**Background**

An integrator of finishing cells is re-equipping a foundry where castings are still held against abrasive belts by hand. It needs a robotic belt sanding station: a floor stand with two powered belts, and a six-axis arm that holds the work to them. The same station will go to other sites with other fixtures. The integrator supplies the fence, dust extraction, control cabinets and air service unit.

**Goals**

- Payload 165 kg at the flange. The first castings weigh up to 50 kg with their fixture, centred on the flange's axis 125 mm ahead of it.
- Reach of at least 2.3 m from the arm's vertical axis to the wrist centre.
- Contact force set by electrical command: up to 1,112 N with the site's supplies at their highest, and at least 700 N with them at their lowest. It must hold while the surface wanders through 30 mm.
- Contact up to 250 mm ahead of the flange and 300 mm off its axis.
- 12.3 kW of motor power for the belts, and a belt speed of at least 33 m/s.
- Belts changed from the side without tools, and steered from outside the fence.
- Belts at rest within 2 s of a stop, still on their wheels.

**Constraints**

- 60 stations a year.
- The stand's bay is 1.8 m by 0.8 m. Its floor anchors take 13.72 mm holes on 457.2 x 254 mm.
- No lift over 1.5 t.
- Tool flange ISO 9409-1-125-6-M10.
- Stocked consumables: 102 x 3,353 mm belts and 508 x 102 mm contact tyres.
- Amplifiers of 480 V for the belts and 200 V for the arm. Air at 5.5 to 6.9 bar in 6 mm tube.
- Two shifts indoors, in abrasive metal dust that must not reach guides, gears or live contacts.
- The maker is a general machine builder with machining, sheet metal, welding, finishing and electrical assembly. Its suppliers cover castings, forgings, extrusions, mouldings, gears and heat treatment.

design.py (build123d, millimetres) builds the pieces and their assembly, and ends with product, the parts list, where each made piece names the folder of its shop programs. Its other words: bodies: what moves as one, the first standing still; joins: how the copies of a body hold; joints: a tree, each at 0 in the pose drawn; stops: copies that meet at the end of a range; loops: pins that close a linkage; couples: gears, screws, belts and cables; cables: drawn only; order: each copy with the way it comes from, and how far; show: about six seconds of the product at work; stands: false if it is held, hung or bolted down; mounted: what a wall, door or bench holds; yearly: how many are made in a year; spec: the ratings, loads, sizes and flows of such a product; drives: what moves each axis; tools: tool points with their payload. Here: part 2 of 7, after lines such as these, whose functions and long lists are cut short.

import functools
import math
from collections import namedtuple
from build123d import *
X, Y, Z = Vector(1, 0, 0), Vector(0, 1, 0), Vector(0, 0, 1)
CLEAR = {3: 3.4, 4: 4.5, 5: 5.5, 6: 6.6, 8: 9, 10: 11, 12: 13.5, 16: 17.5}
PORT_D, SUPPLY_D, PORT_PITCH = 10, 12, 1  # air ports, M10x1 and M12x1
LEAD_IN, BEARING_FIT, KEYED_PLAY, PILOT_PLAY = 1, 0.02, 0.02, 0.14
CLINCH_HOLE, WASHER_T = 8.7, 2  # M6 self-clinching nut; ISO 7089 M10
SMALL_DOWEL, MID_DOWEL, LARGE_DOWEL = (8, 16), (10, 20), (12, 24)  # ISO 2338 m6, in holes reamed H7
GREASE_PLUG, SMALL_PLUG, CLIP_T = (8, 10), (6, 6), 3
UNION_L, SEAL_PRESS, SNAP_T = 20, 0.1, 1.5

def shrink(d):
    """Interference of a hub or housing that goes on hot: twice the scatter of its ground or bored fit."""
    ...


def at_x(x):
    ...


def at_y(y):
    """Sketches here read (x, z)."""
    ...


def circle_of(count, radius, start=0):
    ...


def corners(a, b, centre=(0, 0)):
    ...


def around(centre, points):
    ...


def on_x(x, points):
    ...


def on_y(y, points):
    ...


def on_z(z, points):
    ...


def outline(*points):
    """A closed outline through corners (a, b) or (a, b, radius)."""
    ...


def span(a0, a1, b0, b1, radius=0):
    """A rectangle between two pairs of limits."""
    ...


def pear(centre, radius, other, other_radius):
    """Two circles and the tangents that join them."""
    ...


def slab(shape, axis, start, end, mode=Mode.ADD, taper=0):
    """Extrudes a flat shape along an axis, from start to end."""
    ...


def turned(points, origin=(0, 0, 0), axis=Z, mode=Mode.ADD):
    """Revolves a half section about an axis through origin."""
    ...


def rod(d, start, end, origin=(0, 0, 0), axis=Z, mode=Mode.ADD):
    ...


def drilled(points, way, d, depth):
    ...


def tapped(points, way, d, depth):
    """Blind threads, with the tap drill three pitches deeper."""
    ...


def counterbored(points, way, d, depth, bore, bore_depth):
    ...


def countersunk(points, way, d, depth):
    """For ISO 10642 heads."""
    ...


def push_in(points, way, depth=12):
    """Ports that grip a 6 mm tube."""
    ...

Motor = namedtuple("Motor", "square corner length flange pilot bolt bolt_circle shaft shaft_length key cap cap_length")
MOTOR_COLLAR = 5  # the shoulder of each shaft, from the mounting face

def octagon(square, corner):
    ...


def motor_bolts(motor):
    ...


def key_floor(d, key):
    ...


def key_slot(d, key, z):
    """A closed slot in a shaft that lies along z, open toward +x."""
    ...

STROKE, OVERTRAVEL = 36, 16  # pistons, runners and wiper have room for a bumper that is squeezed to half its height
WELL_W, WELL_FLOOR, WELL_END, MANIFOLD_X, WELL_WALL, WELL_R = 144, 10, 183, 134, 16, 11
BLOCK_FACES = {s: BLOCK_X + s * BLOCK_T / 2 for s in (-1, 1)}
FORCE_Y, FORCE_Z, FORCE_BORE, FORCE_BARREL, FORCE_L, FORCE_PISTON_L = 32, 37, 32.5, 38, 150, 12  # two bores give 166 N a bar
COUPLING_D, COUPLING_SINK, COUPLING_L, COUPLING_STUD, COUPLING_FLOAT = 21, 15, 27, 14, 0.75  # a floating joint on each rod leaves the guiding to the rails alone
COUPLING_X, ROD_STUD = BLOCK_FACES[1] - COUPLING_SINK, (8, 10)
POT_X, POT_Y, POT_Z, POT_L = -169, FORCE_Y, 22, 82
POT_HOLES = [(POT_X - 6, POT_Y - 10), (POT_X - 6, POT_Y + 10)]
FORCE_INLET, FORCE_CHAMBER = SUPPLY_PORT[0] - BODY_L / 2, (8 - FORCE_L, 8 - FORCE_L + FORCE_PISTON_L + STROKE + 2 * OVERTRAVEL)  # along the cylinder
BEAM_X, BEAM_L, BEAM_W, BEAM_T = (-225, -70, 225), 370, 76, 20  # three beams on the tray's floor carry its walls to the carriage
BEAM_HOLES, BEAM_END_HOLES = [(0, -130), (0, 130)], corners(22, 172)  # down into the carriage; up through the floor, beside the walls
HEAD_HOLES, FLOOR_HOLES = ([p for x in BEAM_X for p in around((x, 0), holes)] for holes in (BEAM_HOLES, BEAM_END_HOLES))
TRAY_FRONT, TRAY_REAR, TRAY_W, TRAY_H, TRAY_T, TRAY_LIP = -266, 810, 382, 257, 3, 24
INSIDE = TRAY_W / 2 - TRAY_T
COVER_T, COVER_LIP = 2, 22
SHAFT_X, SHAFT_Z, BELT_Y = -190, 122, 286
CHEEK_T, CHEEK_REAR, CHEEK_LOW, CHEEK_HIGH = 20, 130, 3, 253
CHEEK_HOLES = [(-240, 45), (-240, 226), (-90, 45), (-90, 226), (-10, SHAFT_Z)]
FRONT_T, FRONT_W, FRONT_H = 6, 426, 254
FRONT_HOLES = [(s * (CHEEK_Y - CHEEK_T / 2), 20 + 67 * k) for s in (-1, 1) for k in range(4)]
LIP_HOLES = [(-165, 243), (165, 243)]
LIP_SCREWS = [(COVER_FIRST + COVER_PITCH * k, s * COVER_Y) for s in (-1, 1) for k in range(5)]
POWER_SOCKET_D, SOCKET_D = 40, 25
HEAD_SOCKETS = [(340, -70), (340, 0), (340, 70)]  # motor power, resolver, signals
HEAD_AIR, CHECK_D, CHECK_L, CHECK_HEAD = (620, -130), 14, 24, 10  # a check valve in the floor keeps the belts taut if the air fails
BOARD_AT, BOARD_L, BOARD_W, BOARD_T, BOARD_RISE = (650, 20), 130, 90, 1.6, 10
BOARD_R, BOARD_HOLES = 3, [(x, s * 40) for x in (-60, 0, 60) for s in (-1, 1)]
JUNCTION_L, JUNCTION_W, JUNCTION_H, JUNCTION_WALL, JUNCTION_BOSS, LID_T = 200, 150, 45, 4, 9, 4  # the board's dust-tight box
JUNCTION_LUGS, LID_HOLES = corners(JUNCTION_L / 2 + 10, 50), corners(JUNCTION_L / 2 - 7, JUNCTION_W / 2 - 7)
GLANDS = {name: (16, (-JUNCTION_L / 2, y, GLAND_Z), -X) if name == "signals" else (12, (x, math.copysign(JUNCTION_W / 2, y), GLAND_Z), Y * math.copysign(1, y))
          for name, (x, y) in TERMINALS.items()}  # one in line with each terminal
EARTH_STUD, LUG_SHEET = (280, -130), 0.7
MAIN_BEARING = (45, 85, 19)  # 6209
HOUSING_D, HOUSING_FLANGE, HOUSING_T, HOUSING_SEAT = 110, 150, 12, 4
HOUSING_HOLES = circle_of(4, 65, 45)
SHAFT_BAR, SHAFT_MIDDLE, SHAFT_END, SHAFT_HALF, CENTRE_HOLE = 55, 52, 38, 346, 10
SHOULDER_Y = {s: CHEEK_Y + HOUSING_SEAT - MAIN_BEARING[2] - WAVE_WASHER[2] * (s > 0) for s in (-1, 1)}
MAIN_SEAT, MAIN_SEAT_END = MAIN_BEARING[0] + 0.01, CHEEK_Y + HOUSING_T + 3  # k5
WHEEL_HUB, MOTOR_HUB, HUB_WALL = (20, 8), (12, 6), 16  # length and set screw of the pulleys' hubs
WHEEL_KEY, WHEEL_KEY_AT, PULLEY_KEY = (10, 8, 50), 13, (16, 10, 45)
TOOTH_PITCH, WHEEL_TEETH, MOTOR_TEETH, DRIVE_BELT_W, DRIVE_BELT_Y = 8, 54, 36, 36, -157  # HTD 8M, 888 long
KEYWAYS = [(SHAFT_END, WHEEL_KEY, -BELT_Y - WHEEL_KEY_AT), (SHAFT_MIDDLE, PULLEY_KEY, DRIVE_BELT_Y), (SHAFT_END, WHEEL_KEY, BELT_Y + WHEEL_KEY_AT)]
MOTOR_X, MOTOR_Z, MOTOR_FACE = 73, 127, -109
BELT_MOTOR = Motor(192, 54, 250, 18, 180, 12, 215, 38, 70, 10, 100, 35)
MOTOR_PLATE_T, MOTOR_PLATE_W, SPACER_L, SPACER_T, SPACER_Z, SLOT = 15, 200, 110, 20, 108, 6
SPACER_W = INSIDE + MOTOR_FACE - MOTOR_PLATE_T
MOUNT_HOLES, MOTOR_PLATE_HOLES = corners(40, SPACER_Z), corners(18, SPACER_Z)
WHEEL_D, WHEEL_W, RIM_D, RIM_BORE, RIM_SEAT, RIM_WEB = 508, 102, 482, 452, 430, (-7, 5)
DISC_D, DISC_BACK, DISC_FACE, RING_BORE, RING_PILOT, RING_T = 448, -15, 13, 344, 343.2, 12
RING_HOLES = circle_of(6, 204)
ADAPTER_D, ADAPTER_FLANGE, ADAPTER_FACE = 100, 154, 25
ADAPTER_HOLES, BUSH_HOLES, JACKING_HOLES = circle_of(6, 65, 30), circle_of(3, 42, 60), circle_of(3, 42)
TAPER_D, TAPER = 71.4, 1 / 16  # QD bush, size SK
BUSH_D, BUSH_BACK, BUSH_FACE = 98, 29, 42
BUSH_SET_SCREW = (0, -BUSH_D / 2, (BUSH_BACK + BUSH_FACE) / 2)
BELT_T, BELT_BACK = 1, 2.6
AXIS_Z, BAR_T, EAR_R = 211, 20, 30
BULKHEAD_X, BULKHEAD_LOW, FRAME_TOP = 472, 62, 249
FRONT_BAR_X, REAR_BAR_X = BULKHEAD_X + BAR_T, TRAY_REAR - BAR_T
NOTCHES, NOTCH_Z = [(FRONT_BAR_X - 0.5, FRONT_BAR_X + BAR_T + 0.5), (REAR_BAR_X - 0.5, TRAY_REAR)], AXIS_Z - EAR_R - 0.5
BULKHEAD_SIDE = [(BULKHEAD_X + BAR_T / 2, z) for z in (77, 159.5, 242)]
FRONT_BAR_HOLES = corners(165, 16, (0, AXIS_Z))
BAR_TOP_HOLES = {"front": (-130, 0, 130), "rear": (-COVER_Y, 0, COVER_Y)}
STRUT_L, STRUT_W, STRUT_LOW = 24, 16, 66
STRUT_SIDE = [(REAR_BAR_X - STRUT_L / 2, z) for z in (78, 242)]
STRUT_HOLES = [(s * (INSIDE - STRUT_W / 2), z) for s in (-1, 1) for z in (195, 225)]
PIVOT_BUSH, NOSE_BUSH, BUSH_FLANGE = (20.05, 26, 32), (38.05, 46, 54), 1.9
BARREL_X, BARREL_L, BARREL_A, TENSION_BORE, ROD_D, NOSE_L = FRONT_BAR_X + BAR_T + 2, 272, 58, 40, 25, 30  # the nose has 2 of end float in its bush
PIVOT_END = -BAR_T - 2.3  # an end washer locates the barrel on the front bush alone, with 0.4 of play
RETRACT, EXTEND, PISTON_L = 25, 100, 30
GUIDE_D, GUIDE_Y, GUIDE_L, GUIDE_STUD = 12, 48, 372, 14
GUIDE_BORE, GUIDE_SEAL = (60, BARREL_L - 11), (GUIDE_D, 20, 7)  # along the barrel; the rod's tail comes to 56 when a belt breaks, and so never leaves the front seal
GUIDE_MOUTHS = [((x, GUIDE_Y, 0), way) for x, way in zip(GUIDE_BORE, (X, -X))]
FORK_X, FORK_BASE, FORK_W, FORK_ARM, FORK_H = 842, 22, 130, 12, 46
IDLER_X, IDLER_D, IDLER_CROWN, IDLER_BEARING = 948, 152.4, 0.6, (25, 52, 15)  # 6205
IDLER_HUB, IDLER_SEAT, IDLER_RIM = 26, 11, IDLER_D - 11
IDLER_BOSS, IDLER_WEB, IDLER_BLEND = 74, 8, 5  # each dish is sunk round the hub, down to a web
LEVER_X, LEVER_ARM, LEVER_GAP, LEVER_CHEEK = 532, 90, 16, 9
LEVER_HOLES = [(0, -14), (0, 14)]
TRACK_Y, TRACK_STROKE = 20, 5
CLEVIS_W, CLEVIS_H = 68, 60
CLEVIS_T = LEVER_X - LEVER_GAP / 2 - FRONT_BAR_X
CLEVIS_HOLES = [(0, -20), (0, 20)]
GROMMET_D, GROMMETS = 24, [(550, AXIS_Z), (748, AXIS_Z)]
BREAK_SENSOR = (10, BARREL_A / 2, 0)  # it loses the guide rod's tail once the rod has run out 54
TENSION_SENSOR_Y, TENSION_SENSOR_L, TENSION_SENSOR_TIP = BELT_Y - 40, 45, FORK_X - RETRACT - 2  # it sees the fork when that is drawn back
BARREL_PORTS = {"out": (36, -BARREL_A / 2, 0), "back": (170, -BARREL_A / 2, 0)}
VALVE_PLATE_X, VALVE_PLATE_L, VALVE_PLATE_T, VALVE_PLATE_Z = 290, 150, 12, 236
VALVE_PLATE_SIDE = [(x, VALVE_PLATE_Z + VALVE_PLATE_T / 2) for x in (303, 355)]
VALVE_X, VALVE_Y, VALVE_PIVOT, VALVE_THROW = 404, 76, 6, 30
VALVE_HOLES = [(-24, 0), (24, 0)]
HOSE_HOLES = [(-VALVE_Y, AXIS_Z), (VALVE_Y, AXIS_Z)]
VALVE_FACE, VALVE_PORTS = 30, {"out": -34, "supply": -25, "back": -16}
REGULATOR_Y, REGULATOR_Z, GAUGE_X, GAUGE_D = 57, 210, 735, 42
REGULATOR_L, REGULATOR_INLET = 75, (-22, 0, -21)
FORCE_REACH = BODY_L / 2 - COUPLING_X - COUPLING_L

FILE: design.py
def make_coupling_nut():
    """Its head floats sideways and rocks in the shell, on a ball seat that is left off."""
    head = COUPLING_L - 17
    with BuildPart() as nut:
        turned([(0, head), (15, head), (15, head + 6), (12, head + 6), (12, COUPLING_L), (0, COUPLING_L)])
        drilled([(0, 0, COUPLING_L)], -Z, ROD_STUD[0], ROD_STUD[1] + 2)
    return nut.part


def make_force_piston():
    crown, (stud, length) = (sum(FORCE_CHAMBER) - FORCE_PISTON_L) / 2, ROD_STUD
    with BuildPart() as piston:
        turned([(0, -FORCE_REACH - length), (stud, -FORCE_REACH - length, 1), (stud, -FORCE_REACH), (12, -FORCE_REACH), (12, crown), (FORCE_BORE - 0.1, crown), (FORCE_BORE - 0.1, crown + FORCE_PISTON_L), (0, crown + FORCE_PISTON_L)])
    return piston.part


def make_potentiometer():
    with BuildPart() as pot:
        slab(span(POT_Y - 9, POT_Y + 9, WELL_FLOOR, POT_Z + 9, 2), X, POT_X, POT_X + POT_L)
        slab(span(POT_X - 12, POT_X + 2, POT_Y - 15, POT_Y + 15), Z, WELL_FLOOR, WELL_FLOOR + 3)
        rod(5.1, POT_X + 4, POT_X + POT_L, (0, POT_Y, POT_Z), X, Mode.SUBTRACT)
        drilled(on_z(WELL_FLOOR, POT_HOLES), Z, CLEAR[4], 3)
    return pot.part


def make_wiper():
    tail, face = POT_X + 4 + STROKE / 2 + OVERTRAVEL, BLOCK_FACES[-1]
    with BuildPart() as wiper:
        turned([(0, tail), (5, tail), (5, face), (4, face), (4, face + 8), (0, face + 8)], (0, POT_Y, POT_Z), X)
    return wiper.part


def mount_holes():
    return [(MOTOR_X + a, MOTOR_Z + b) for a, b in MOUNT_HOLES]


def lug_holes():
    return around(BOARD_AT, JUNCTION_LUGS)


def make_tray():
    half = TRAY_W / 2
    with BuildPart() as tray:
        with BuildSketch(at_x(TRAY_FRONT)):
            add(span(-half, half, 0, TRAY_H, 2 * TRAY_T))
            add(span(-INSIDE, INSIDE, TRAY_T, TRAY_H - TRAY_T, TRAY_T), mode=Mode.SUBTRACT)
            add(span(TRAY_LIP - half, half - TRAY_LIP, TRAY_H / 2, TRAY_H), mode=Mode.SUBTRACT)
        extrude(amount=TRAY_REAR - TRAY_FRONT)
        with BuildSketch(at_y(half)):  # through both walls
            add([span(x0, x1, NOTCH_Z, TRAY_H) for x0, x1 in NOTCHES])
            with Locations((SHAFT_X, SHAFT_Z)):
                Circle(HOUSING_D / 2 + 1)
            with Locations((LEVER_X, AXIS_Z - LEVER_ARM)):
                Circle(20)
            with Locations(*GROMMETS):
                Circle(GROMMET_D / 2)
            with Locations(*mount_holes()):
                SlotCenterToCenter(SLOT, CLEAR[10])
            with Locations(*CHEEK_HOLES):
                Circle(CLEAR[8] / 2)
            with Locations(*BULKHEAD_SIDE, *STRUT_SIDE, *VALVE_PLATE_SIDE):
                Circle(CLEAR[6] / 2)
        extrude(amount=TRAY_W, mode=Mode.SUBTRACT)
        drilled(on_z(0, HEAD_HOLES), Z, CLEAR[10], TRAY_T)
        drilled(on_z(0, FLOOR_HOLES), Z, CLEAR[8], TRAY_T)
        drilled(on_z(0, HEAD_SOCKETS[:1]), Z, POWER_SOCKET_D + 0.5, TRAY_T)
        drilled(on_z(0, HEAD_SOCKETS[1:]), Z, SOCKET_D + 0.5, TRAY_T)
        drilled(on_z(0, [HEAD_AIR]), Z, CHECK_D + 0.5, TRAY_T)
        drilled(on_z(0, [EARTH_STUD, *lug_holes()]), Z, CLINCH_HOLE, TRAY_T)
        drilled(on_z(TRAY_H, LIP_SCREWS), -Z, CLINCH_HOLE, TRAY_T)
    return tray.part


def make_floor_beam():
    with BuildPart() as beam:
        with BuildSketch():
            RectangleRounded(BEAM_W, BEAM_L, 4)
        extrude(amount=BEAM_T)
        drilled(on_z(0, BEAM_HOLES), Z, CLEAR[10], BEAM_T)
        drilled(on_z(0, BEAM_END_HOLES), Z, 8, BEAM_T)
    return beam.part


def cover_screws():
    return [*LIP_SCREWS, *[(FRONT_BAR_X + BAR_T / 2, y) for y in BAR_TOP_HOLES["front"]], *[(REAR_BAR_X + BAR_T / 2, y) for y in BAR_TOP_HOLES["rear"]]]


def make_top_cover():
    """The origin is on its underside; its lip folds down over the front plate."""
    inner = TRAY_FRONT - FRONT_T
    with BuildPart() as cover:
        section = outline((TRAY_REAR, 0), (TRAY_REAR, COVER_T), (inner - COVER_T, COVER_T, 2 * COVER_T), (inner - COVER_T, -COVER_LIP), (inner, -COVER_LIP), (inner, 0, COVER_T))
        slab(section, Y, -TRAY_W / 2, TRAY_W / 2)
        with BuildSketch():
            with Locations(*cover_screws()):
                Circle(CLEAR[6] / 2)
            with Locations((GAUGE_X, -REGULATOR_Y), (GAUGE_X, REGULATOR_Y)):
                Circle(GAUGE_D / 2 + 1)
            with Locations((VALVE_X - 4, -VALVE_Y), (VALVE_X - 4, VALVE_Y)):
                RectangleRounded(32, 26, 2)
        extrude(amount=COVER_T, mode=Mode.SUBTRACT)
        drilled([(inner, y, z - TRAY_H) for y, z in LIP_HOLES], -X, CLEAR[6], COVER_T)
    return cover.part


def make_front_plate():
    """Four windows leave an X-shaped web."""
    mid = SHAFT_Z - 4
    with BuildPart() as plate:
        with BuildSketch(Plane.YZ):
            add(span(-FRONT_W / 2, FRONT_W / 2, 0, FRONT_H, 4))
            for s in (-1, 1):
                add(outline((s * 28, mid, 5), (s * 166, mid - 88, 5), (s * 166, mid + 88, 5)), mode=Mode.SUBTRACT)
                add(outline((0, mid + s * 16, 5), (-112, mid + s * 86, 5), (112, mid + s * 86, 5)), mode=Mode.SUBTRACT)
            with Locations(*FRONT_HOLES):
                Circle(CLEAR[6] / 2, mode=Mode.SUBTRACT)
        extrude(amount=-FRONT_T)
        drilled(on_x(0, LIP_HOLES), -X, 6, FRONT_T)
    return plate.part


def make_bearing_plate():
    with BuildPart() as plate:
        with BuildSketch(at_y(CHEEK_T / 2)):
            add(outline((TRAY_FRONT, CHEEK_LOW), (CHEEK_REAR, CHEEK_LOW, 6), (CHEEK_REAR, CHEEK_HIGH, 6), (TRAY_FRONT, CHEEK_HIGH)))
            with Locations(*mount_holes()):
                SlotCenterToCenter(SLOT, CLEAR[10], mode=Mode.SUBTRACT)
        extrude(amount=CHEEK_T)
        rod(HOUSING_D, -CHEEK_T, CHEEK_T, (SHAFT_X, 0, SHAFT_Z), Y, Mode.SUBTRACT)
        drilled(on_y(-CHEEK_T / 2, [*CHEEK_HOLES, *[(SHAFT_X + a, SHAFT_Z + b) for a, b in HOUSING_HOLES]]), Y, 8, CHEEK_T)
        tapped([(TRAY_FRONT, 0, z) for y, z in FRONT_HOLES if y > 0], X, 6, 12)
    return plate.part


def make_bearing_housing():
    """The origin is on the bearing plate's outer face; the lip round the shaft is a gap seal."""
    bore, outside, width = MAIN_BEARING
    back = -CHEEK_T - TRAY_T
    with BuildPart() as housing:
        turned([(outside + BEARING_FIT, back, 1), (HOUSING_D - PILOT_PLAY, back, 1), (HOUSING_D - PILOT_PLAY, 0), (HOUSING_FLANGE, 0, 0.5), (HOUSING_FLANGE, HOUSING_T, 1),
                (bore + 1, HOUSING_T, 0.5), (bore + 1, HOUSING_SEAT + 2), (outside - 10, HOUSING_SEAT + 2), (outside - 10, HOUSING_SEAT), (outside + BEARING_FIT, HOUSING_SEAT)])
        drilled(on_z(0, HOUSING_HOLES), Z, CLEAR[8], HOUSING_T)
    return housing.part


def make_wheel_shaft():
    """Along z, which is the stand's y."""
    collar = -DRIVE_BELT_Y - DRIVE_BELT_W / 2 - 2 - WHEEL_HUB[0]
    end = lambda s: [(SHAFT_BAR, s * collar), (SHAFT_MIDDLE, s * collar), (SHAFT_MIDDLE, s * SHOULDER_Y[s], 0.5), (MAIN_SEAT, s * SHOULDER_Y[s]), (MAIN_SEAT, s * MAIN_SEAT_END, 1), (SHAFT_END, s * MAIN_SEAT_END),
                     (SHAFT_END, s * SHAFT_HALF, 1), (CENTRE_HOLE, s * SHAFT_HALF), (0, s * (SHAFT_HALF - CENTRE_HOLE / 2 / math.tan(math.radians(30))))]
    with BuildPart() as shaft:
        turned([*end(1), *end(-1)[::-1]])
        for d, key, z in KEYWAYS:
            key_slot(d, key, z)
    return shaft.part


def tip_radius(teeth):
    return teeth * TOOTH_PITCH / (2 * math.pi) - 0.686  # HTD 8M


def toothed_drum(teeth, belt, side):
    """For a belt of that width, between two side discs."""
    half = belt / 2 + 0.5
    with BuildSketch() as section:
        Circle(tip_radius(teeth))
        with PolarLocations(tip_radius(teeth) - 0.8, teeth):
            Circle(2.6, mode=Mode.SUBTRACT)
    extrude(section.sketch, amount=half, both=True)
    for s in (-1, 1):
        rod(side, s * half, s * (half + 1.5))


def pulley_bore(shaft, key_width, key_top, start, end):
    bore = shaft + KEYED_PLAY
    turned([(0, start), (bore + 1, start), (bore, start + 0.5), (bore, end - 0.5), (bore + 1, end), (0, end)], mode=Mode.SUBTRACT)
    slab(span(0, key_top + 0.3, -key_width / 2, key_width / 2), Z, start, end, Mode.SUBTRACT)


def hub_screw(shaft, hub):
    """The top of the set screw, which lies opposite the key."""
    return -shaft / 2 - HUB_WALL, 0, DRIVE_BELT_W / 2 + 2 + hub[0] / 2


def make_drive_pulley(teeth, side, shaft, hub, key_width, key_top):
    face = DRIVE_BELT_W / 2 + 2
    with BuildPart() as pulley:
        toothed_drum(teeth, DRIVE_BELT_W, side)
        rod(shaft + 2 * HUB_WALL, face, face + hub[0])
        pulley_bore(shaft, key_width, key_top, -face, face + hub[0])
        drilled([hub_screw(shaft, hub)], X, hub[1], HUB_WALL + 2)
    return pulley.part


def make_wheel_pulley():
    return make_drive_pulley(WHEEL_TEETH, SHAFT_MIDDLE + 2 * HUB_WALL, SHAFT_MIDDLE, WHEEL_HUB, PULLEY_KEY[0], key_floor(SHAFT_MIDDLE, PULLEY_KEY) + PULLEY_KEY[1])


def make_motor_pulley():
    return make_drive_pulley(MOTOR_TEETH, 2 * tip_radius(MOTOR_TEETH) + 6, BELT_MOTOR.shaft, MOTOR_HUB, BELT_MOTOR.key, BELT_MOTOR.shaft / 2 + 3)


def make_belt(first, radius, second, second_radius, thickness, width):
    with BuildPart() as belt:
        slab(pear(first, radius + thickness, second, second_radius + thickness), Y, -width / 2, width / 2)
        slab(pear(first, radius, second, second_radius), Y, -width, width, Mode.SUBTRACT)
    return belt.part


def make_drive_belt():
    """Its back only; the teeth are left off."""
    return make_belt((SHAFT_X, SHAFT_Z), tip_radius(WHEEL_TEETH), (MOTOR_X, MOTOR_Z), tip_radius(MOTOR_TEETH), BELT_BACK, DRIVE_BELT_W)


def make_sanding_belt():
    return make_belt((SHAFT_X, SHAFT_Z), WHEEL_D / 2, (IDLER_X, AXIS_Z), IDLER_D / 2, BELT_T, WHEEL_W)


def make_motor_plate():
    """The origin is on the motor's axis and face."""
    with BuildPart() as plate:
        with BuildSketch(at_y(0)):
            RectangleRounded(MOTOR_PLATE_W, 2 * SPACER_Z + SPACER_T, 8)
            Circle((BELT_MOTOR.pilot + PILOT_PLAY) / 2, mode=Mode.SUBTRACT)
        extrude(amount=MOTOR_PLATE_T)
        drilled(on_y(0, motor_bolts(BELT_MOTOR)), -Y, BELT_MOTOR.bolt, MOTOR_PLATE_T)
        drilled(on_y(0, MOTOR_PLATE_HOLES), -Y, CLEAR[10], MOTOR_PLATE_T)
    return plate.part


def make_motor_spacer():
    with BuildPart() as spacer:
        Box(SPACER_L, SPACER_W, SPACER_T)
        tapped([(x, -SPACER_W / 2, 0) for x, z in MOUNT_HOLES if z > 0], Y, 10, 25)
        tapped([(x, SPACER_W / 2, 0) for x, z in MOTOR_PLATE_HOLES if z > 0], -Y, 10, 23)
    return spacer.part


def make_tyre_rim():
    half = WHEEL_W / 2
    with BuildPart() as rim:
        turned([(RIM_D, -half), (RIM_D, half), (RIM_BORE + 8, half), (RIM_BORE, RIM_WEB[1] + RING_T), (RIM_BORE, RIM_WEB[1]), (RIM_SEAT, RIM_WEB[1]), (RIM_SEAT, RIM_WEB[0]), (RIM_BORE, RIM_WEB[0]), (RIM_BORE, DISC_BACK), (RIM_BORE + 8, -half)])
    return rim.part


def make_tyre_tread():
    with BuildPart() as tread:
        turned([(RIM_D, -WHEEL_W / 2), (WHEEL_D, -WHEEL_W / 2), (WHEEL_D, WHEEL_W / 2), (RIM_D, WHEEL_W / 2)])
    return tread.part


def make_wheel_disc():
    with BuildPart() as disc:
        turned([(ADAPTER_D, DISC_BACK), (DISC_D, DISC_BACK), (DISC_D, RIM_WEB[0]), (RIM_SEAT - 0.1, RIM_WEB[0]), (RIM_SEAT - 0.1, RIM_WEB[1] - 0.2),
                (RING_PILOT, RIM_WEB[1] - 0.2), (RING_PILOT, DISC_FACE), (ADAPTER_D, DISC_FACE)])
        drilled(on_z(DISC_BACK, RING_HOLES), Z, 10, RIM_WEB[1] - DISC_BACK)
        drilled(on_z(DISC_BACK, ADAPTER_HOLES), Z, 8, DISC_FACE - DISC_BACK)
    return disc.part


def make_wheel_ring():
    with BuildPart() as ring:
        turned([(RING_BORE, 0), (RIM_BORE - 2, 0), (RIM_BORE - 2, RING_T), (RING_BORE, RING_T)])
        countersunk(on_z(RING_T, RING_HOLES), -Z, 10, RING_T)
    return ring.part


def taper_at(z):
    return TAPER_D + (z - ADAPTER_FACE) * TAPER


def make_hub_adapter():
    with BuildPart() as adapter:
        turned([(taper_at(DISC_BACK), DISC_BACK, 0.5), (ADAPTER_D - PILOT_PLAY, DISC_BACK, 1), (ADAPTER_D - PILOT_PLAY, DISC_FACE), (ADAPTER_FLANGE, DISC_FACE, 0.5), (ADAPTER_FLANGE, ADAPTER_FACE, 1), (TAPER_D, ADAPTER_FACE)])
        countersunk(on_z(ADAPTER_FACE, ADAPTER_HOLES), -Z, 8, ADAPTER_FACE - DISC_FACE)
        tapped(on_z(ADAPTER_FACE, BUSH_HOLES), -Z, 8, 17)
    return adapter.part


def make_taper_bush():
    """Its keyway lies toward +x."""
    with BuildPart() as bush:
        turned([(SHAFT_END, DISC_BACK + 3), (taper_at(DISC_BACK + 3), DISC_BACK + 3), (taper_at(BUSH_BACK), BUSH_BACK), (BUSH_D, BUSH_BACK), (BUSH_D, BUSH_FACE, 1), (SHAFT_END, BUSH_FACE, 1)])
        slab(span(0, key_floor(SHAFT_END, WHEEL_KEY) + WHEEL_KEY[1] + 0.3, -WHEEL_KEY[0] / 2, WHEEL_KEY[0] / 2), Z, DISC_BACK, BUSH_FACE, Mode.SUBTRACT)
        slab(span(-0.75, 0.75, 0, BUSH_D), Z, DISC_BACK, BUSH_FACE, Mode.SUBTRACT)
        drilled(on_z(BUSH_BACK, BUSH_HOLES), Z, CLEAR[8], BUSH_FACE - BUSH_BACK)
        drilled(on_z(BUSH_BACK, JACKING_HOLES), Z, 8, BUSH_FACE - BUSH_BACK)
        drilled([BUSH_SET_SCREW], Y, 6, BUSH_D / 2)
    return bush.part


def clevis_holes():
    return [(y, AXIS_Z - LEVER_ARM + z) for y, z in CLEVIS_HOLES]


def make_bulkhead():
    with BuildPart() as bulkhead:
        with BuildSketch(Plane.YZ):
            add(span(-INSIDE, INSIDE, BULKHEAD_LOW, FRAME_TOP, 3))
            for s in (-1, 1):
                add(span(s * 45, s * 150, BULKHEAD_LOW + 22, AXIS_Z - EAR_R - 8, 12), mode=Mode.SUBTRACT)
            with Locations(*HOSE_HOLES):
                Circle(12, mode=Mode.SUBTRACT)
        extrude(amount=BAR_T)
        drilled(on_x(0, FRONT_BAR_HOLES), X, 8, BAR_T)
        drilled(on_x(0, clevis_holes()), X, CLEAR[6], BAR_T)
        for s in (-1, 1):
            tapped([(BAR_T / 2, s * INSIDE, z) for x, z in BULKHEAD_SIDE], Y * -s, 6, 11)
    return bulkhead.part


def cross_bar(bush, top_holes, ear_top):
    """A bar across the tray, with an ear for each cylinder."""
    half = TRAY_W / 2
    with BuildSketch(Plane.YZ) as bar:
        add(outline((-BELT_Y, AXIS_Z - EAR_R), (BELT_Y, AXIS_Z - EAR_R), (BELT_Y, AXIS_Z + EAR_R), (half + ear_top, AXIS_Z + EAR_R), (half, TRAY_H), (-half, TRAY_H), (-half - ear_top, AXIS_Z + EAR_R), (-BELT_Y, AXIS_Z + EAR_R)))
        with Locations((-BELT_Y, AXIS_Z), (BELT_Y, AXIS_Z)):
            Circle(EAR_R)
            Circle(bush[1] / 2 - 0.01, mode=Mode.SUBTRACT)
    extrude(bar.sketch, amount=BAR_T)
    tapped([(BAR_T / 2, y, TRAY_H) for y in top_holes], -Z, 6, 11)


def make_front_bar():
    with BuildPart() as bar:
        cross_bar(PIVOT_BUSH, BAR_TOP_HOLES["front"], 4)
        drilled(on_x(0, FRONT_BAR_HOLES), X, CLEAR[8], BAR_T)
        drilled(on_x(0, HOSE_HOLES), X, 24, BAR_T)
    return bar.part


def make_rear_bar():
    with BuildPart() as bar:
        cross_bar(NOSE_BUSH, BAR_TOP_HOLES["rear"], 24)
        countersunk(on_x(BAR_T, STRUT_HOLES), -X, 6, BAR_T)
        drilled([(0, s * REGULATOR_Y, REGULATOR_Z) for s in (-1, 1)], X, 16.5, BAR_T)
        drilled([(0, s * TENSION_SENSOR_Y, AXIS_Z) for s in (-1, 1)], X, 8, BAR_T)  # M8x1
    return bar.part


def make_strut():
    with BuildPart() as strut:
        slab(span(-STRUT_L / 2, STRUT_L / 2, -STRUT_W / 2, STRUT_W / 2), Z, STRUT_LOW, FRAME_TOP)
        drilled([(0, -STRUT_W / 2, z) for x, z in STRUT_SIDE], Y, 6, STRUT_W)
        tapped([(STRUT_L / 2, 0, z) for y, z in STRUT_HOLES if y > 0], -X, 6, 17)
    return strut.part


PISTON_X = BARREL_L - 18 - EXTEND - PISTON_L


def barrel_lever_holes(z):
    return [(LEVER_X - BARREL_X, y, z) for x, y in LEVER_HOLES]


def make_tension_barrel():
    """Double-acting guided air cylinder on a pivot pin and a nose; the origin is on its front face, and +y is outboard."""
    half, end = BARREL_A / 2, PISTON_X + PISTON_L + EXTEND
    with BuildPart() as barrel:
        slab(octagon(BARREL_A, 4), X, 0, BARREL_L)
        slab(outline((half, -15), (GUIDE_Y + 14, -15, 3), (GUIDE_Y + 14, 15, 3), (half, 15)), X, *GUIDE_BORE)
        turned([(0, PIVOT_END), (PIVOT_BUSH[0] - 0.05, PIVOT_END, 1), (PIVOT_BUSH[0] - 0.05, 0), (0, 0)], axis=X)
        drilled([(PIVOT_END, 0, 0)], X, 5, 14)
        turned([(0, BARREL_L), (NOSE_BUSH[0] - 0.05, BARREL_L), (NOSE_BUSH[0] - 0.05, BARREL_L + NOSE_L, 1), (0, BARREL_L + NOSE_L)], axis=X)
        rod(TENSION_BORE, PISTON_X - RETRACT, end, axis=X, mode=Mode.SUBTRACT)
        rod(ROD_D + 0.1, PISTON_X, BARREL_L + NOSE_L, axis=X, mode=Mode.SUBTRACT)
        rod(GUIDE_D + 0.06, 0, BARREL_L, (0, GUIDE_Y, 0), X, Mode.SUBTRACT)
        for mouth, way in GUIDE_MOUTHS:
            drilled([mouth], way, *GUIDE_SEAL[1:])
        for s in (-1, 1):
            drilled(barrel_lever_holes(s * half), Z * -s, 6, 13)
        drilled([BREAK_SENSOR], -Y, 8, 7)
        drilled(BARREL_PORTS.values(), Y, PORT_D, 7)
        drilled([BARREL_PORTS["out"]], Y, 4, half + 2)
        rod(6, BARREL_PORTS["out"][0] - 4, PISTON_X, axis=X, mode=Mode.SUBTRACT)
        rod(4, BARREL_PORTS["back"][0], end + 4, (0, 6 - half, 0), X, Mode.SUBTRACT)
        rod(4, 6 - half, -ROD_D / 2 - 3, (end + 1, 0, 0), Y, Mode.SUBTRACT)
    return barrel.part


def make_tension_piston():
    with BuildPart() as piston:
        turned([(0, PISTON_X), (TENSION_BORE - 0.1, PISTON_X), (TENSION_BORE - 0.1, PISTON_X + PISTON_L), (ROD_D, PISTON_X + PISTON_L), (ROD_D, FORK_X - BARREL_X, 1), (0, FORK_X - BARREL_X)], axis=X)
        drilled([(FORK_X - BARREL_X, 0, 0)], -X, 12, 24)
    return piston.part


def make_guide_seal():
    """Scraper and rod seal in one ring, with a lip for each; the scraper stands on z = 0."""
    bore, outside, width = GUIDE_SEAL
    with BuildPart() as seal:
        turned([(bore, 0), (outside + SEAL_PRESS, 0, 0.3), (outside + SEAL_PRESS, width, 0.3), (bore, width), (bore, width - 1.5), (bore + 3, width - 1.5), (bore + 3, 1.5), (bore, 1.5)])
    return seal.part


def make_tension_sensor():
    """The origin is on its sensing face."""
    with BuildPart() as sensor:
        turned([(0, -TENSION_SENSOR_L), (8, -TENSION_SENSOR_L, 0.5), (8, 0, 0.5), (0, 0)])
    return sensor.part

def make_break_sensor():
    with BuildPart() as sensor:
        turned([(0, -6), (8, -6), (8, 0), (10, 0), (10, 3), (7, 3), (7, 11, 1), (0, 11)])
    return sensor.part


def make_guide_rod():
    with BuildPart() as guide:
        turned([(0, -GUIDE_L), (GUIDE_D, -GUIDE_L, 1), (GUIDE_D, 0), (6, 0), (6, 3), (8, 3), (8, GUIDE_STUD, 1), (0, GUIDE_STUD)])
    return guide.part


AXLE_HOLES = [(0, s * (FORK_W - FORK_ARM) / 2) for s in (-1, 1)]


def make_idler_fork():
    """The origin is on the rod's end. The axle lies in the notches of the arms."""
    reach, half = IDLER_X - FORK_X, FORK_W / 2
    with BuildPart() as fork:
        slab(outline((0, -half, 3), (reach, -half), (reach, FORK_ARM - half), (FORK_BASE, FORK_ARM - half, 7), (FORK_BASE, half - FORK_ARM, 7), (reach, half - FORK_ARM), (reach, half), (0, half, 3)), Z, -FORK_H / 2, FORK_H / 2)
        rod(IDLER_BEARING[0], -half, half, (reach, 0, 0), Y, Mode.SUBTRACT)
        tapped([(reach - IDLER_BEARING[0] / 2, y, 0) for x, y in AXLE_HOLES], -X, 6, 14)
        drilled([(reach, y, 0) for x, y in AXLE_HOLES], -X, 6, IDLER_BEARING[0] / 2)
        countersunk([(FORK_BASE, 0, 0)], -X, 12, FORK_BASE)
        tapped([(0, GUIDE_Y, 0)], X, 8, 15)
    return fork.part


def idler_profile():
    half, (bore, outside, width) = WHEEL_W / 2, IDLER_BEARING
    side = [(IDLER_D, 17), (IDLER_D - 2 * IDLER_CROWN, half), (IDLER_RIM, half), (IDLER_RIM, IDLER_HUB), (outside - BEARING_FIT, IDLER_HUB, 0.5), (outside - BEARING_FIT, IDLER_SEAT), (outside - 7, IDLER_SEAT)]
    return [*side, *[(p[0], -p[1], *p[2:]) for p in side[::-1]]]


def make_idler():
    """Crowned, and dished on both sides."""
    with BuildPart() as idler:
        turned(idler_profile())
        for way in (Z, -Z):
            turned([(IDLER_BOSS, IDLER_HUB), (IDLER_BOSS, IDLER_WEB, -IDLER_BLEND), (IDLER_RIM, IDLER_WEB, -IDLER_BLEND), (IDLER_RIM, IDLER_HUB)], axis=way, mode=Mode.SUBTRACT)
    return idler.part


def make_idler_axle():
    with BuildPart() as axle:
        turned([(0, -FORK_W / 2 - 2), (IDLER_BEARING[0], -FORK_W / 2 - 2, 0.5), (IDLER_BEARING[0], FORK_W / 2 + 2, 0.5), (0, FORK_W / 2 + 2)])
        counterbored([(IDLER_BEARING[0] / 2, 0, z) for x, z in AXLE_HOLES], -X, 6, IDLER_BEARING[0], 11, 7)
    return axle.part


def make_idler_spacer():
    length = FORK_W / 2 - FORK_ARM - IDLER_HUB
    with BuildPart() as spacer:
        turned([(IDLER_BEARING[0] + 0.2, 0, 0.5), (32, 0, 0.5), (32, length, 0.5), (IDLER_BEARING[0] + 0.2, length, 0.5)])
    return spacer.part


def make_tracking_lever():
    """The origin is on the cylinder's axis, midway between the cheeks."""
    top, half = -BARREL_A / 2, LEVER_GAP / 2 + LEVER_CHEEK
    with BuildPart() as lever:
        slab(outline((-25, top), (-10, -LEVER_ARM - 11, 9), (10, -LEVER_ARM - 11, 9), (25, top)), X, -half, half)
        slab(span(-30, 30, -2 * LEVER_ARM, top - 14), X, -LEVER_GAP / 2, LEVER_GAP / 2, Mode.SUBTRACT)
        drilled(on_z(top, LEVER_HOLES), -Z, CLEAR[6], 14)
        drilled([(half, 0, -LEVER_ARM)], -X, 8, LEVER_CHEEK)
        drilled([(-half, 0, -LEVER_ARM)], X, 6, LEVER_CHEEK)
    return lever.part


def make_clevis_block():
    with BuildPart() as block:
        slab(span(-CLEVIS_W / 2, CLEVIS_W / 2, -CLEVIS_H / 2, CLEVIS_H / 2), X, 0, CLEVIS_T)
        tapped(on_x(0, CLEVIS_HOLES), X, 6, 17)
        tapped([(CLEVIS_T, s * TRACK_Y, 0) for s in (-1, 1)], -X, 6, 13)
    return block.part


def make_actuator():
    """Motor, lead screw and cover tube, along +y from the rear eye."""
    eye = LEVER_GAP / 2 - 0.1
    with BuildPart() as actuator:
        turned([(0, 19), (38, 19, 2), (38, 140, 2), (24, 140), (24, 215, 1), (0, 215)], axis=Y)
        rod(22, -eye, eye, axis=X)
        slab(span(0, 20, -11, 11), X, -eye, eye)
        rod(8.02, -eye, eye, axis=X, mode=Mode.SUBTRACT)
        rod(20.1, 160 - TRACK_STROKE, 180 + TRACK_STROKE, axis=Y, mode=Mode.SUBTRACT)
        rod(16.1, 160, 215, axis=Y, mode=Mode.SUBTRACT)
    return actuator.part


def make_actuator_rod():
    eye, reach = LEVER_GAP / 2 - 0.1, BELT_Y - TRACK_Y
    with BuildPart() as ram:
        turned([(0, 160), (20, 160), (20, 180), (16, 180), (16, reach - 26), (0, reach - 26)], axis=Y)
        slab(span(reach - 27, reach, -8, 8), X, -eye, eye)
        rod(18, -eye, eye, (0, reach, 0), X)
        rod(8.02, -eye, eye, (0, reach, 0), X, Mode.SUBTRACT)
    return ram.part


def valve_holes():
    return [(VALVE_X + a, s * VALVE_Y) for s in (-1, 1) for a, b in VALVE_HOLES]


def make_valve_plate():
    with BuildPart() as plate:
        with BuildSketch():
            add(span(VALVE_PLATE_X, VALVE_PLATE_X + VALVE_PLATE_L, -INSIDE, INSIDE, 3))
            with Locations((VALVE_X, -VALVE_Y), (VALVE_X, VALVE_Y)):
                RectangleRounded(32, 26, 2, mode=Mode.SUBTRACT)
        extrude(amount=VALVE_PLATE_T)
        drilled(on_z(0, valve_holes()), Z, CLEAR[4], VALVE_PLATE_T)
        for s in (-1, 1):
            tapped([(x, s * INSIDE, VALVE_PLATE_T / 2) for x, z in VALVE_PLATE_SIDE], Y * -s, 6, 11)
    return plate.part


def make_lever_valve():
    """The origin is on the face that meets the valve plate."""
    with BuildPart() as valve:
        slab(span(-VALVE_FACE, VALVE_FACE, -16, 16, 2), Z, -46, 0)
        push_in([(VALVE_FACE, 0, z) for z in VALVE_PORTS.values()], -X)
        slab(span(-15, 15, -12, 12, 2), Z, 0, VALVE_PLATE_T)
        rod(18.1, -6.05, 6.05, (0, 0, VALVE_PIVOT), Y, Mode.SUBTRACT)
        rod(6.05, -10, 10, (0, 0, VALVE_PIVOT), Y, Mode.SUBTRACT)
        drilled(on_z(0, VALVE_HOLES), -Z, 4, 11)
    return valve.part


def make_valve_lever():
    with BuildPart() as lever:
        rod(18, -6, 6, axis=Y)
        rod(6, -9.9, 9.9, axis=Y)
        turned([(0, 0), (9, 0), (9, 36), (17, 36), (21, 92, -3), (0, 92)])
    return lever.part


def make_regulator():
    """The origin is on the face that meets the rear bar."""
    with BuildPart() as regulator:
        slab(span(-21, 21, -21, 21, 4), X, -REGULATOR_L, 0)
        rod(16, 0, 32, axis=X)
        turned([(0, 9.95), (11.1, 9.95), (11.1, 14.05), (8.1, 14.05), (8.1, 32), (0, 32)], axis=X, mode=Mode.SUBTRACT)
        drilled([(GAUGE_X - REAR_BAR_X, 0, 21)], -Z, PORT_D, 10)
        drilled([REGULATOR_INLET], Z, PORT_D, 8)
        push_in([(-REGULATOR_L, 0, 0)], X)
    return regulator.part


def make_regulator_spindle():
    with BuildPart() as spindle:
        turned([(0, 10), (11, 10), (11, 14), (8, 14), (8, 50), (0, 50)])
    return spindle.part


def make_regulator_knob():
    with BuildPart() as knob:
        turned([(8, 0), (20, 0), (20, 6), (40, 8, -2), (40, 22, -3), (0, 22), (0, 12), (8, 12)])
    return knob.part


def make_gauge():
    with BuildPart() as gauge:
        turned([(0, -8), (PORT_D, -8), (PORT_D, 0), (14, 0), (14, 10), (GAUGE_D, 10), (GAUGE_D, 31, -1.5), (0, 31)])
    return gauge.part


def make_board():
    with BuildPart() as board:
        with BuildSketch():
            RectangleRounded(BOARD_L, BOARD_W, BOARD_R)
            with Locations(*BOARD_HOLES):
                Circle(1.6, mode=Mode.SUBTRACT)
        extrude(amount=BOARD_T)
    return board.part


def make_junction_box():
    """Die-cast, with a pillar in each corner; the origin is under its middle."""
    half_l, half_w = JUNCTION_L / 2, JUNCTION_W / 2
    with BuildPart() as box:
        slab(span(-half_l, half_l, -half_w, half_w, 7), Z, 0, JUNCTION_H)
        slab(span(JUNCTION_WALL - half_l, half_l - JUNCTION_WALL, JUNCTION_WALL - half_w, half_w - JUNCTION_WALL, 3), Z, 3, JUNCTION_H, Mode.SUBTRACT)
        for x, y in LID_HOLES:
            rod(12, 0, JUNCTION_H, (x, y, 0))
        for x, y in BOARD_HOLES:
            rod(9, 0, JUNCTION_BOSS, (x, y, 0))
        for x, y in JUNCTION_LUGS:
            slab(span(x - 12, x + 12, y - 9, y + 9, 4), Z, 0, 3)
        drilled(on_z(0, JUNCTION_LUGS), Z, CLEAR[6], 3)
        drilled(on_z(JUNCTION_H, LID_HOLES), -Z, 4, 12)
        drilled(on_z(JUNCTION_BOSS, BOARD_HOLES), -Z, 3, 7)
        for d, mouth, way in GLANDS.values():
            drilled([mouth], -way, d, JUNCTION_WALL)
    return box.part


def make_junction_lid():
    """Clear, so that the lamps are read with the box shut; its gasket lies in a groove, and is left off."""
    with BuildPart() as lid:
        slab(span(-JUNCTION_L / 2, JUNCTION_L / 2, -JUNCTION_W / 2, JUNCTION_W / 2, 7), Z, 0, LID_T)
        drilled(on_z(0, LID_HOLES), Z, CLEAR[4], LID_T)
    return lid.part


def make_board_spacer():
    with BuildPart() as spacer:
        with BuildSketch():
            RegularPolygon(2.75, 6, major_radius=False)
        extrude(amount=BOARD_RISE)
        rod(3, -5, 0)
        rod(3, BOARD_RISE - 7, BOARD_RISE, mode=Mode.SUBTRACT)
    return spacer.part


# ================================================================ the arm
ARM_AT, BASE_TURN = (-522, 1735), -53.5
POSE = {"J1": -49.5, "J2": 0, "J3": 33, "J4": 70.5, "J5": 92.5, "J6": -35}
SHOULDER_X, SHOULDER_Z, LOWER_ARM, FOREARM_Z, FOREARM, FLANGE_X = 312, 670, 1075, 225, 1280, 215
STOCK, CLAMP_HOLE, PRINT = 3, 7, 700  # machining stock on the castings; holes that hold them on the table; reach of core prints

BIG_MOTOR = Motor(174, 49, 290, 20, 114.3, 12, 200, 35, 79, 10, 84, 35)
MID_MOTOR = BIG_MOTOR._replace(length=250, cap_length=45)
SMALL_MOTOR = Motor(116, 34, 200, 14, 80, 8, 135, 22, 35, 6, 84, 35)

# Cycloidal reducers; z counts from the flange's seat toward the carrier's face. Case and carrier each have a pilot and one diamond dowel to their link; the screws carry the torque
Reducer = namedtuple("Reducer", "flange body carrier bore bolt bolts out outs dowel case_pins carrier_pins ports", defaults=((),))
J1_PINION_AT = 242.5
J4_PLACES = circle_of(16, 38)
J1_REDUCER = Reducer((450, 0, 30), (380, -20, 57), (330, -22, 70), 130, 16, circle_of(16, 207, 11.25 - J1_PINION_AT)[1:-1], 16, circle_of(12, 125), LARGE_DOWEL, circle_of(1, 207, 180 - J1_PINION_AT), circle_of(1, 125, 15))
J2_REDUCER = Reducer((370, 0, 28), (310, -40, 45), (280, -38, 52), 60, 12, circle_of(16, 170), 16, circle_of(12, 110), LARGE_DOWEL, circle_of(1, 170, 11.25), circle_of(1, 110, 15))
J3_REDUCER = Reducer((295, 0, 23), (246, -25, 59), (220, -23, 67), 56, 12, circle_of(16, 136), 12, circle_of(18, 82), LARGE_DOWEL, circle_of(1, 136, 11.25), circle_of(1, 98, 10))
J4_REDUCER = Reducer((180, 0, 73), (142, -10, 73), (126, -8, 80), 76, 8, circle_of(16, 80, 11.25), 8, J4_PLACES[1:], SMALL_DOWEL, circle_of(1, 80), J4_PLACES[:1], (GREASE_PLUG, 36))
J5_REDUCER = Reducer((188, -24, 0), (154, -24, 30), (124, -20, 35), 30, 8, circle_of(12, 85.5), 8, circle_of(12, 52, 15), SMALL_DOWEL, circle_of(1, 85.5, 15), circle_of(1, 52))
J6_REDUCER = Reducer((176, 0, 12), (140, -25, 19), (116, -23, 27), 40, 6, circle_of(10, 79, 18), 8, circle_of(12, 50, 15), SMALL_DOWEL, circle_of(1, 79, 72), circle_of(1, 32), (SMALL_PLUG, 6))

# Gears: module, teeth, width. After hardening their flanks are honed to ISO 1328 grade 6, by the gear cutter who laps the bevel pairs
Gear = namedtuple("Gear", "module teeth width")
BACKLASH, HONE_STOCK = 0.1, 0.03  # off each finished tooth; left on each flank by the hob
J1_PINION, J1_GEAR = Gear(3, 24, 30), Gear(3, 92, 28)
SHAFT_PINION, SHAFT_GEAR = Gear(2, 45, 18), Gear(2, 70, 18)
J6_PINION, J6_GEAR = Gear(2, 27, 18), Gear(2, 48, 18)
TRANSFER_GEAR = Gear(2, 29, 18)


def centres(a, b):
    return a.module * (a.teeth + b.teeth) / 2


# Base
BASE_FRONT, BASE_HALF, BASE_FOOT, BASE_DECK, BASE_WALL = 320, 275, 45, 158, 20
NICHE_X, NICHE_Y, NICHE_REAR = 180, 200, -200
BOX_END, BOX_HALF, BOX_TOP, WING_X, WING_TOP = -425, 190, 150, -345, 190
BASE_ANCHORS = [(x, s * 238) for s in (-1, 1) for x in (-305, -245, 222, 282)]
BASE_WEB, BASE_SEAT, J1_SEAT, PIPE_D, PIPE_BORE, PIPE_SPIGOT, GLUE_GAP = 215, 245, 315, 95, 85, 90, 0.08
BASE_CLAMPS = circle_of(8, 181, 22.5)
BASE_SEAM_X, BASE_DATUMS, J1_DRAIN = 92, [(252, s * 238) for s in (-1, 1)], (0, 56)  # the mastering fixture stands on the datum holes and meets the tool flange's pin hole
J1_OUTLET, OUTLET_WALL = (0, BASE_HALF, 90), BASE_WALL + 2  # a tube leads the spent grease of J1 to a plug on the outside
LIFTING_THREAD, BASE_EYES = (16, 28), [(160, 254, BASE_DECK), *[(-384, s * 232, WING_TOP) for s in (-1, 1)]]  # for eyebolts
J1_STOP_HOLES = [(40, 262, 180), (70, 262, 180)]
TRUNK_D, BRANCH_D, BASE_CLIP = 44, 35, (-280, 34, BASE_DECK - BASE_WALL)  # the harness of all six axes, and of the last four
PIPE_TOP, PIPE_LINER = 415, 4
PLUG_PLATE_T, PLUG_PLATE_HOLES = 4, [(y, z) for y in (-165, 0, 165) for z in (15, 135)]
ARM_SOCKETS, BATTERY_AT, ARM_EARTH = {"Motor socket": (-80, 100), "Wrist socket": (80, 100), "Encoder socket": (-80, 50)}, (80, 50), (0, 75)
BLOCK_SOCKET_HOLES, BLOCK_SOCKET_BACK = corners(65, 16), 18  # size 24B, in a window of 112 x 35
BATTERY_HOLES = [(BATTERY_AT[0] + s * 63, BATTERY_AT[1]) for s in (-1, 1)]

# Turret
DECK_D, DECK_TOP, GEAR_ROOM, J1_GEAR_Z, J1_MOTOR_Z, SEAL = 524, 405, 385, 345, 480, (PIPE_D, 120, 12)
J1_MOTOR_AT = circle_of(1, centres(J1_PINION, J1_GEAR), J1_PINION_AT)[0]
BOSS_R, BOSS_HALF, J2_MOTOR_Y, J2_SEAT = 212, 88, -20, 60
TRUNNION_X, BALANCER_Y, BALANCER_HALF, TURRET_CHEEK = -200, 236, 111, 45
CAST_ROOM = 4  # between the balancer and the cast faces beside it
SHELF, RIBS, RIB_TOP = (354, 383), ((-284, -254), (-136, -106)), 500  # two cross ribs tie the outer cheek to the inner one
HAUNCH_D, HAUNCH_PLAN = 760, (-280, -40, 84, 380)  # a haunch leads the shelf into the deck
PIN_D, PIN_L, PIN_FLANGE, PIN_FLANGE_T, PIN_HOLES = 40, 86, 80, 10, circle_of(3, 30, 90)
GREASE_PORTS = [circle_of(1, 135, angle)[0] for angle in (55, 85, 115, 165, 190, 300)]
TURRET_CLAMPS = [(x, z) for x in (-90, -30, 30) for z in (500, 560)]
J2_INLET, J2_STOP_HOLES = (SHOULDER_X, SHOULDER_Z - 134), [(462, 51, z) for z in (462, 498)]
CHEEK_CLIP, SHELF_CLIP = (-186, BALANCER_Y - BALANCER_HALF - TURRET_CHEEK, 580), (70, 250, SHELF[1])

# Lower arm: z, front and back half depth, y0, y1, corner radius
LOWER_SKIN = [(20, 140, 120, 250, 26), (190, 146, 118, 284, 26), (380, 138, 128, 340, 26), (560, 130, 156, 361, 26), (780, 123, 189, 359, 26), (900, 120, 201, 350, 26), (990, 120, 210, 314, 24), (1070, 120, 215, 280, 20)]
LOWER_ROOM = [(110, 112, 146, 232, 14), (190, 126, 136, 240, 14), (280, 126, 138, 292, 14), (380, 123, 143, 324, 14), (560, 115, 171, 346, 14), (780, 108, 204, 344, 14), (870, 106, 213, 330, 14), (940, 90, 222, 266, 14), (1010, 60, 238, 264, 12)]
Hub = namedtuple("Hub", "z d face web pocket cover seat reducer")
LOWER_HUB = Hub(0, 370, J2_SEAT + J2_REDUCER.carrier[2], 140, 296, 336, 257, J2_REDUCER)
J3_MOTOR_Y, J3_SEAT = 95, 145
UPPER_HUB = Hub(LOWER_ARM, 280, J3_SEAT + J3_REDUCER.carrier[2], 234, 200, 236, 286, J3_REDUCER)
HUB_PILOT, HUB_COVER_T, HUB_PORTS = 5, 4, circle_of(3, 36, -90)  # the ports vent the grease of J2 and J3
CRANK, EYE_W, LUG_T = 230, 30, 25
LUG_GAP = EYE_W + 2 * CAST_ROOM
HAND_HOLE = 840
CABLE_HOLE, CABLE_HOLE_D, CABLE_WALL, COVER_HOLE_D = (-124, 270, 800), 70, 20, 50  # the harness enters on the axis of J2, and leaves under the elbow
ARM_CLIP, J3_STOP_HOLES = (-140, 244, 960), [(94, 177, z) for z in (888, 912)]

# Elbow housing and forearm
PLATE_X, GEAR_CASE_X, GEAR_CASE_END, FOREARM_X, FOREARM_END = 163, 183, 250, 275, 995
WRIST_MOTOR_ANGLE = 10 * 360 / SHAFT_GEAR.teeth  # whole teeth, so that the J4 pinion slides in through the J5 gear
WRIST_MOTOR_RISE, WRIST_MOTOR_Y = circle_of(1, centres(SHAFT_PINION, SHAFT_GEAR), WRIST_MOTOR_ANGLE)[0]
WRIST_MOTORS = {"J4": (WRIST_MOTOR_Y, FOREARM_Z + WRIST_MOTOR_RISE), "J5": (-WRIST_MOTOR_Y, FOREARM_Z + WRIST_MOTOR_RISE), "J6": (0, FOREARM_Z - centres(J6_PINION, J6_GEAR))}
GEAR_X = {"J4": 228, "J5": 205, "J6": 185}
Boss = namedtuple("Boss", "d length recesses pullers", defaults=((0, 0), ()))  # recesses for an end washer: their depths at the teeth's end and at the boss's
PINION_WASHERS = {MID_MOTOR.shaft: (40, 5, 6), SMALL_MOTOR.shaft: (28, 3.5, 5)}  # with a centre screw, each draws a pinion against its motor's shoulder
J1_PINION_Z, TIP_GAP = J1_GEAR_Z - 1, 0.5
SHAFT_PINION_SPAN = (GEAR_X["J5"], GEAR_X["J4"] + SHAFT_PINION.width)  # one pinion serves J4 and J5, either way round, on the same spacer
MOTOR_SPACER_L = SHAFT_PINION_SPAN[0] - PLATE_X - MOTOR_COLLAR
BOSSES = {
    "J1 pinion": Boss(56, J1_MOTOR_Z - MOTOR_COLLAR - J1_PINION_Z - J1_PINION.width, (J1_MOTOR_Z - MID_MOTOR.shaft_length - TIP_GAP - J1_PINION_Z, 0)),
    "Shaft pinion": Boss(56, GEAR_X["J4"] - GEAR_X["J5"], (SHAFT_PINION_SPAN[1] - PLATE_X - MID_MOTOR.shaft_length - TIP_GAP,) * 2),
    "J6 pinion": Boss(42, GEAR_X["J6"] - PLATE_X - MOTOR_COLLAR, (GEAR_X["J6"] + J6_PINION.width - PLATE_X - SMALL_MOTOR.shaft_length - TIP_GAP, 0)),
    "J4 gear": Boss(70, 8), "J5 gear": Boss(66, 3), "Transfer gear": Boss(28, 2, pullers=circle_of(2, 19.5, 90))}
THRUST_WASHERS = {"Outer thrust washer": (40.2, 66, 1.5), "Inner thrust washer": (20.2, 35, 1.5)}  # they keep the three shafts in line along the forearm
THRUST_RACE, RACE_SEAT, STUB_ROOM = (20.2, 35, 2.75), 2.25, (22, 8)  # the rearmost runs on a hardened race in the motor plate, through which the J6 shaft reaches
GEAR_CASE_LOW, GEAR_CASE_TOP, GEAR_CASE_PLUG, GEAR_CASE_DRAIN = 98, 368, (226, -75), (215, 0)
GEAR_CASE_PINS, J3_INLET, ELBOW_CLIP = [(90.5, 191), (-45, 359)], (0, -105), (-164, 123, 0)
ELBOW_EYE = (248, -176, 205)
GEAR_CASE_HOLES = [(0, 358), *[(s * y, z) for s in (-1, 1) for y, z in ((70, 163), (112, 219), (137, 350))]]
SHAFT_BEARING, FOREARM_PILOT = (60, 95, 18), 3  # 6012
FOREARM_D, FOREARM_FLANGE, FOREARM_HOLES, FOREARM_PIN, FOREARM_LAND, FOREARM_MOUTH = 280, 22, circle_of(12, 124, 15), (0, 124), 226, 198
FOREARM_PADS, PAD_TOP = (157, 319, 487), 73
ELBOW_CLAMPS = {"x": [(-95, -45), (60, -45), (-95, 55), (60, 55)], "y": [(170, -80), (185, 30), (215, -10), (165, 115)]}
NEEDLE_L, NEEDLE_FIT, GEAR_KEY = 20, 0.03, (6, 6, 14)
CUP_SEALS = {"Outer cup seal": (40, 47, 4), "Inner cup seal": (20, 26, 4)}  # one behind each needle cup keeps the grease out of the tubes
CUP_SEAT, J4_SEAL = NEEDLE_L + 4.5, (60, 85, 8)  # the forearm's mouth seals on the J4 shaft
SPLINE_PLAY, HOB_ROOM = 0.04, 12  # the shafts of J5 and J6 plug into their pinions on involute splines, cut to a gear's full depth
Shaft = namedtuple("Shaft", "d bore start end keys spline")
SHAFTS = {axis: Shaft(d, bore, GEAR_X[axis] - lead, end, (GEAR_X[axis] + SHAFT_GEAR.width / 2, *key), spline)
          for axis, d, bore, lead, end, key, spline in (("J4", 60, 47, 0, 1035, [1000], None), ("J5", 40, 26, 0, 1112, [], Gear(1, 37, 20)), ("J6", 20, 0, 7, 1155, [], Gear(1, 17, 20)))}
J4_STEPS = [(60.02, 44), (59.95, 60), (59.4, 755), (59.95, SHAFTS["J4"].end - SHAFTS["J4"].start)]  # diameter and end of the bearing's seat, the seal's land, the waist and the plug: the bearing slides freely up to its seat
Fit = namedtuple("Fit", "shaft key play", defaults=(KEYED_PLAY,))
# The J4 and J5 gears sit over needle cups, which a shrink fit would close: they slide on, and are bonded on their keys
GEAR_FITS = {"J1": Fit(J1_REDUCER.bore, 14, -shrink(J1_REDUCER.bore)), "J4": Fit(SHAFTS["J4"].d, GEAR_KEY[0], BEARING_FIT + 0.03), "J5": Fit(SHAFTS["J5"].d, GEAR_KEY[0], 0.03),
             "J6": Fit(SHAFTS["J6"].d, GEAR_KEY[0], -shrink(SHAFTS["J6"].d))}
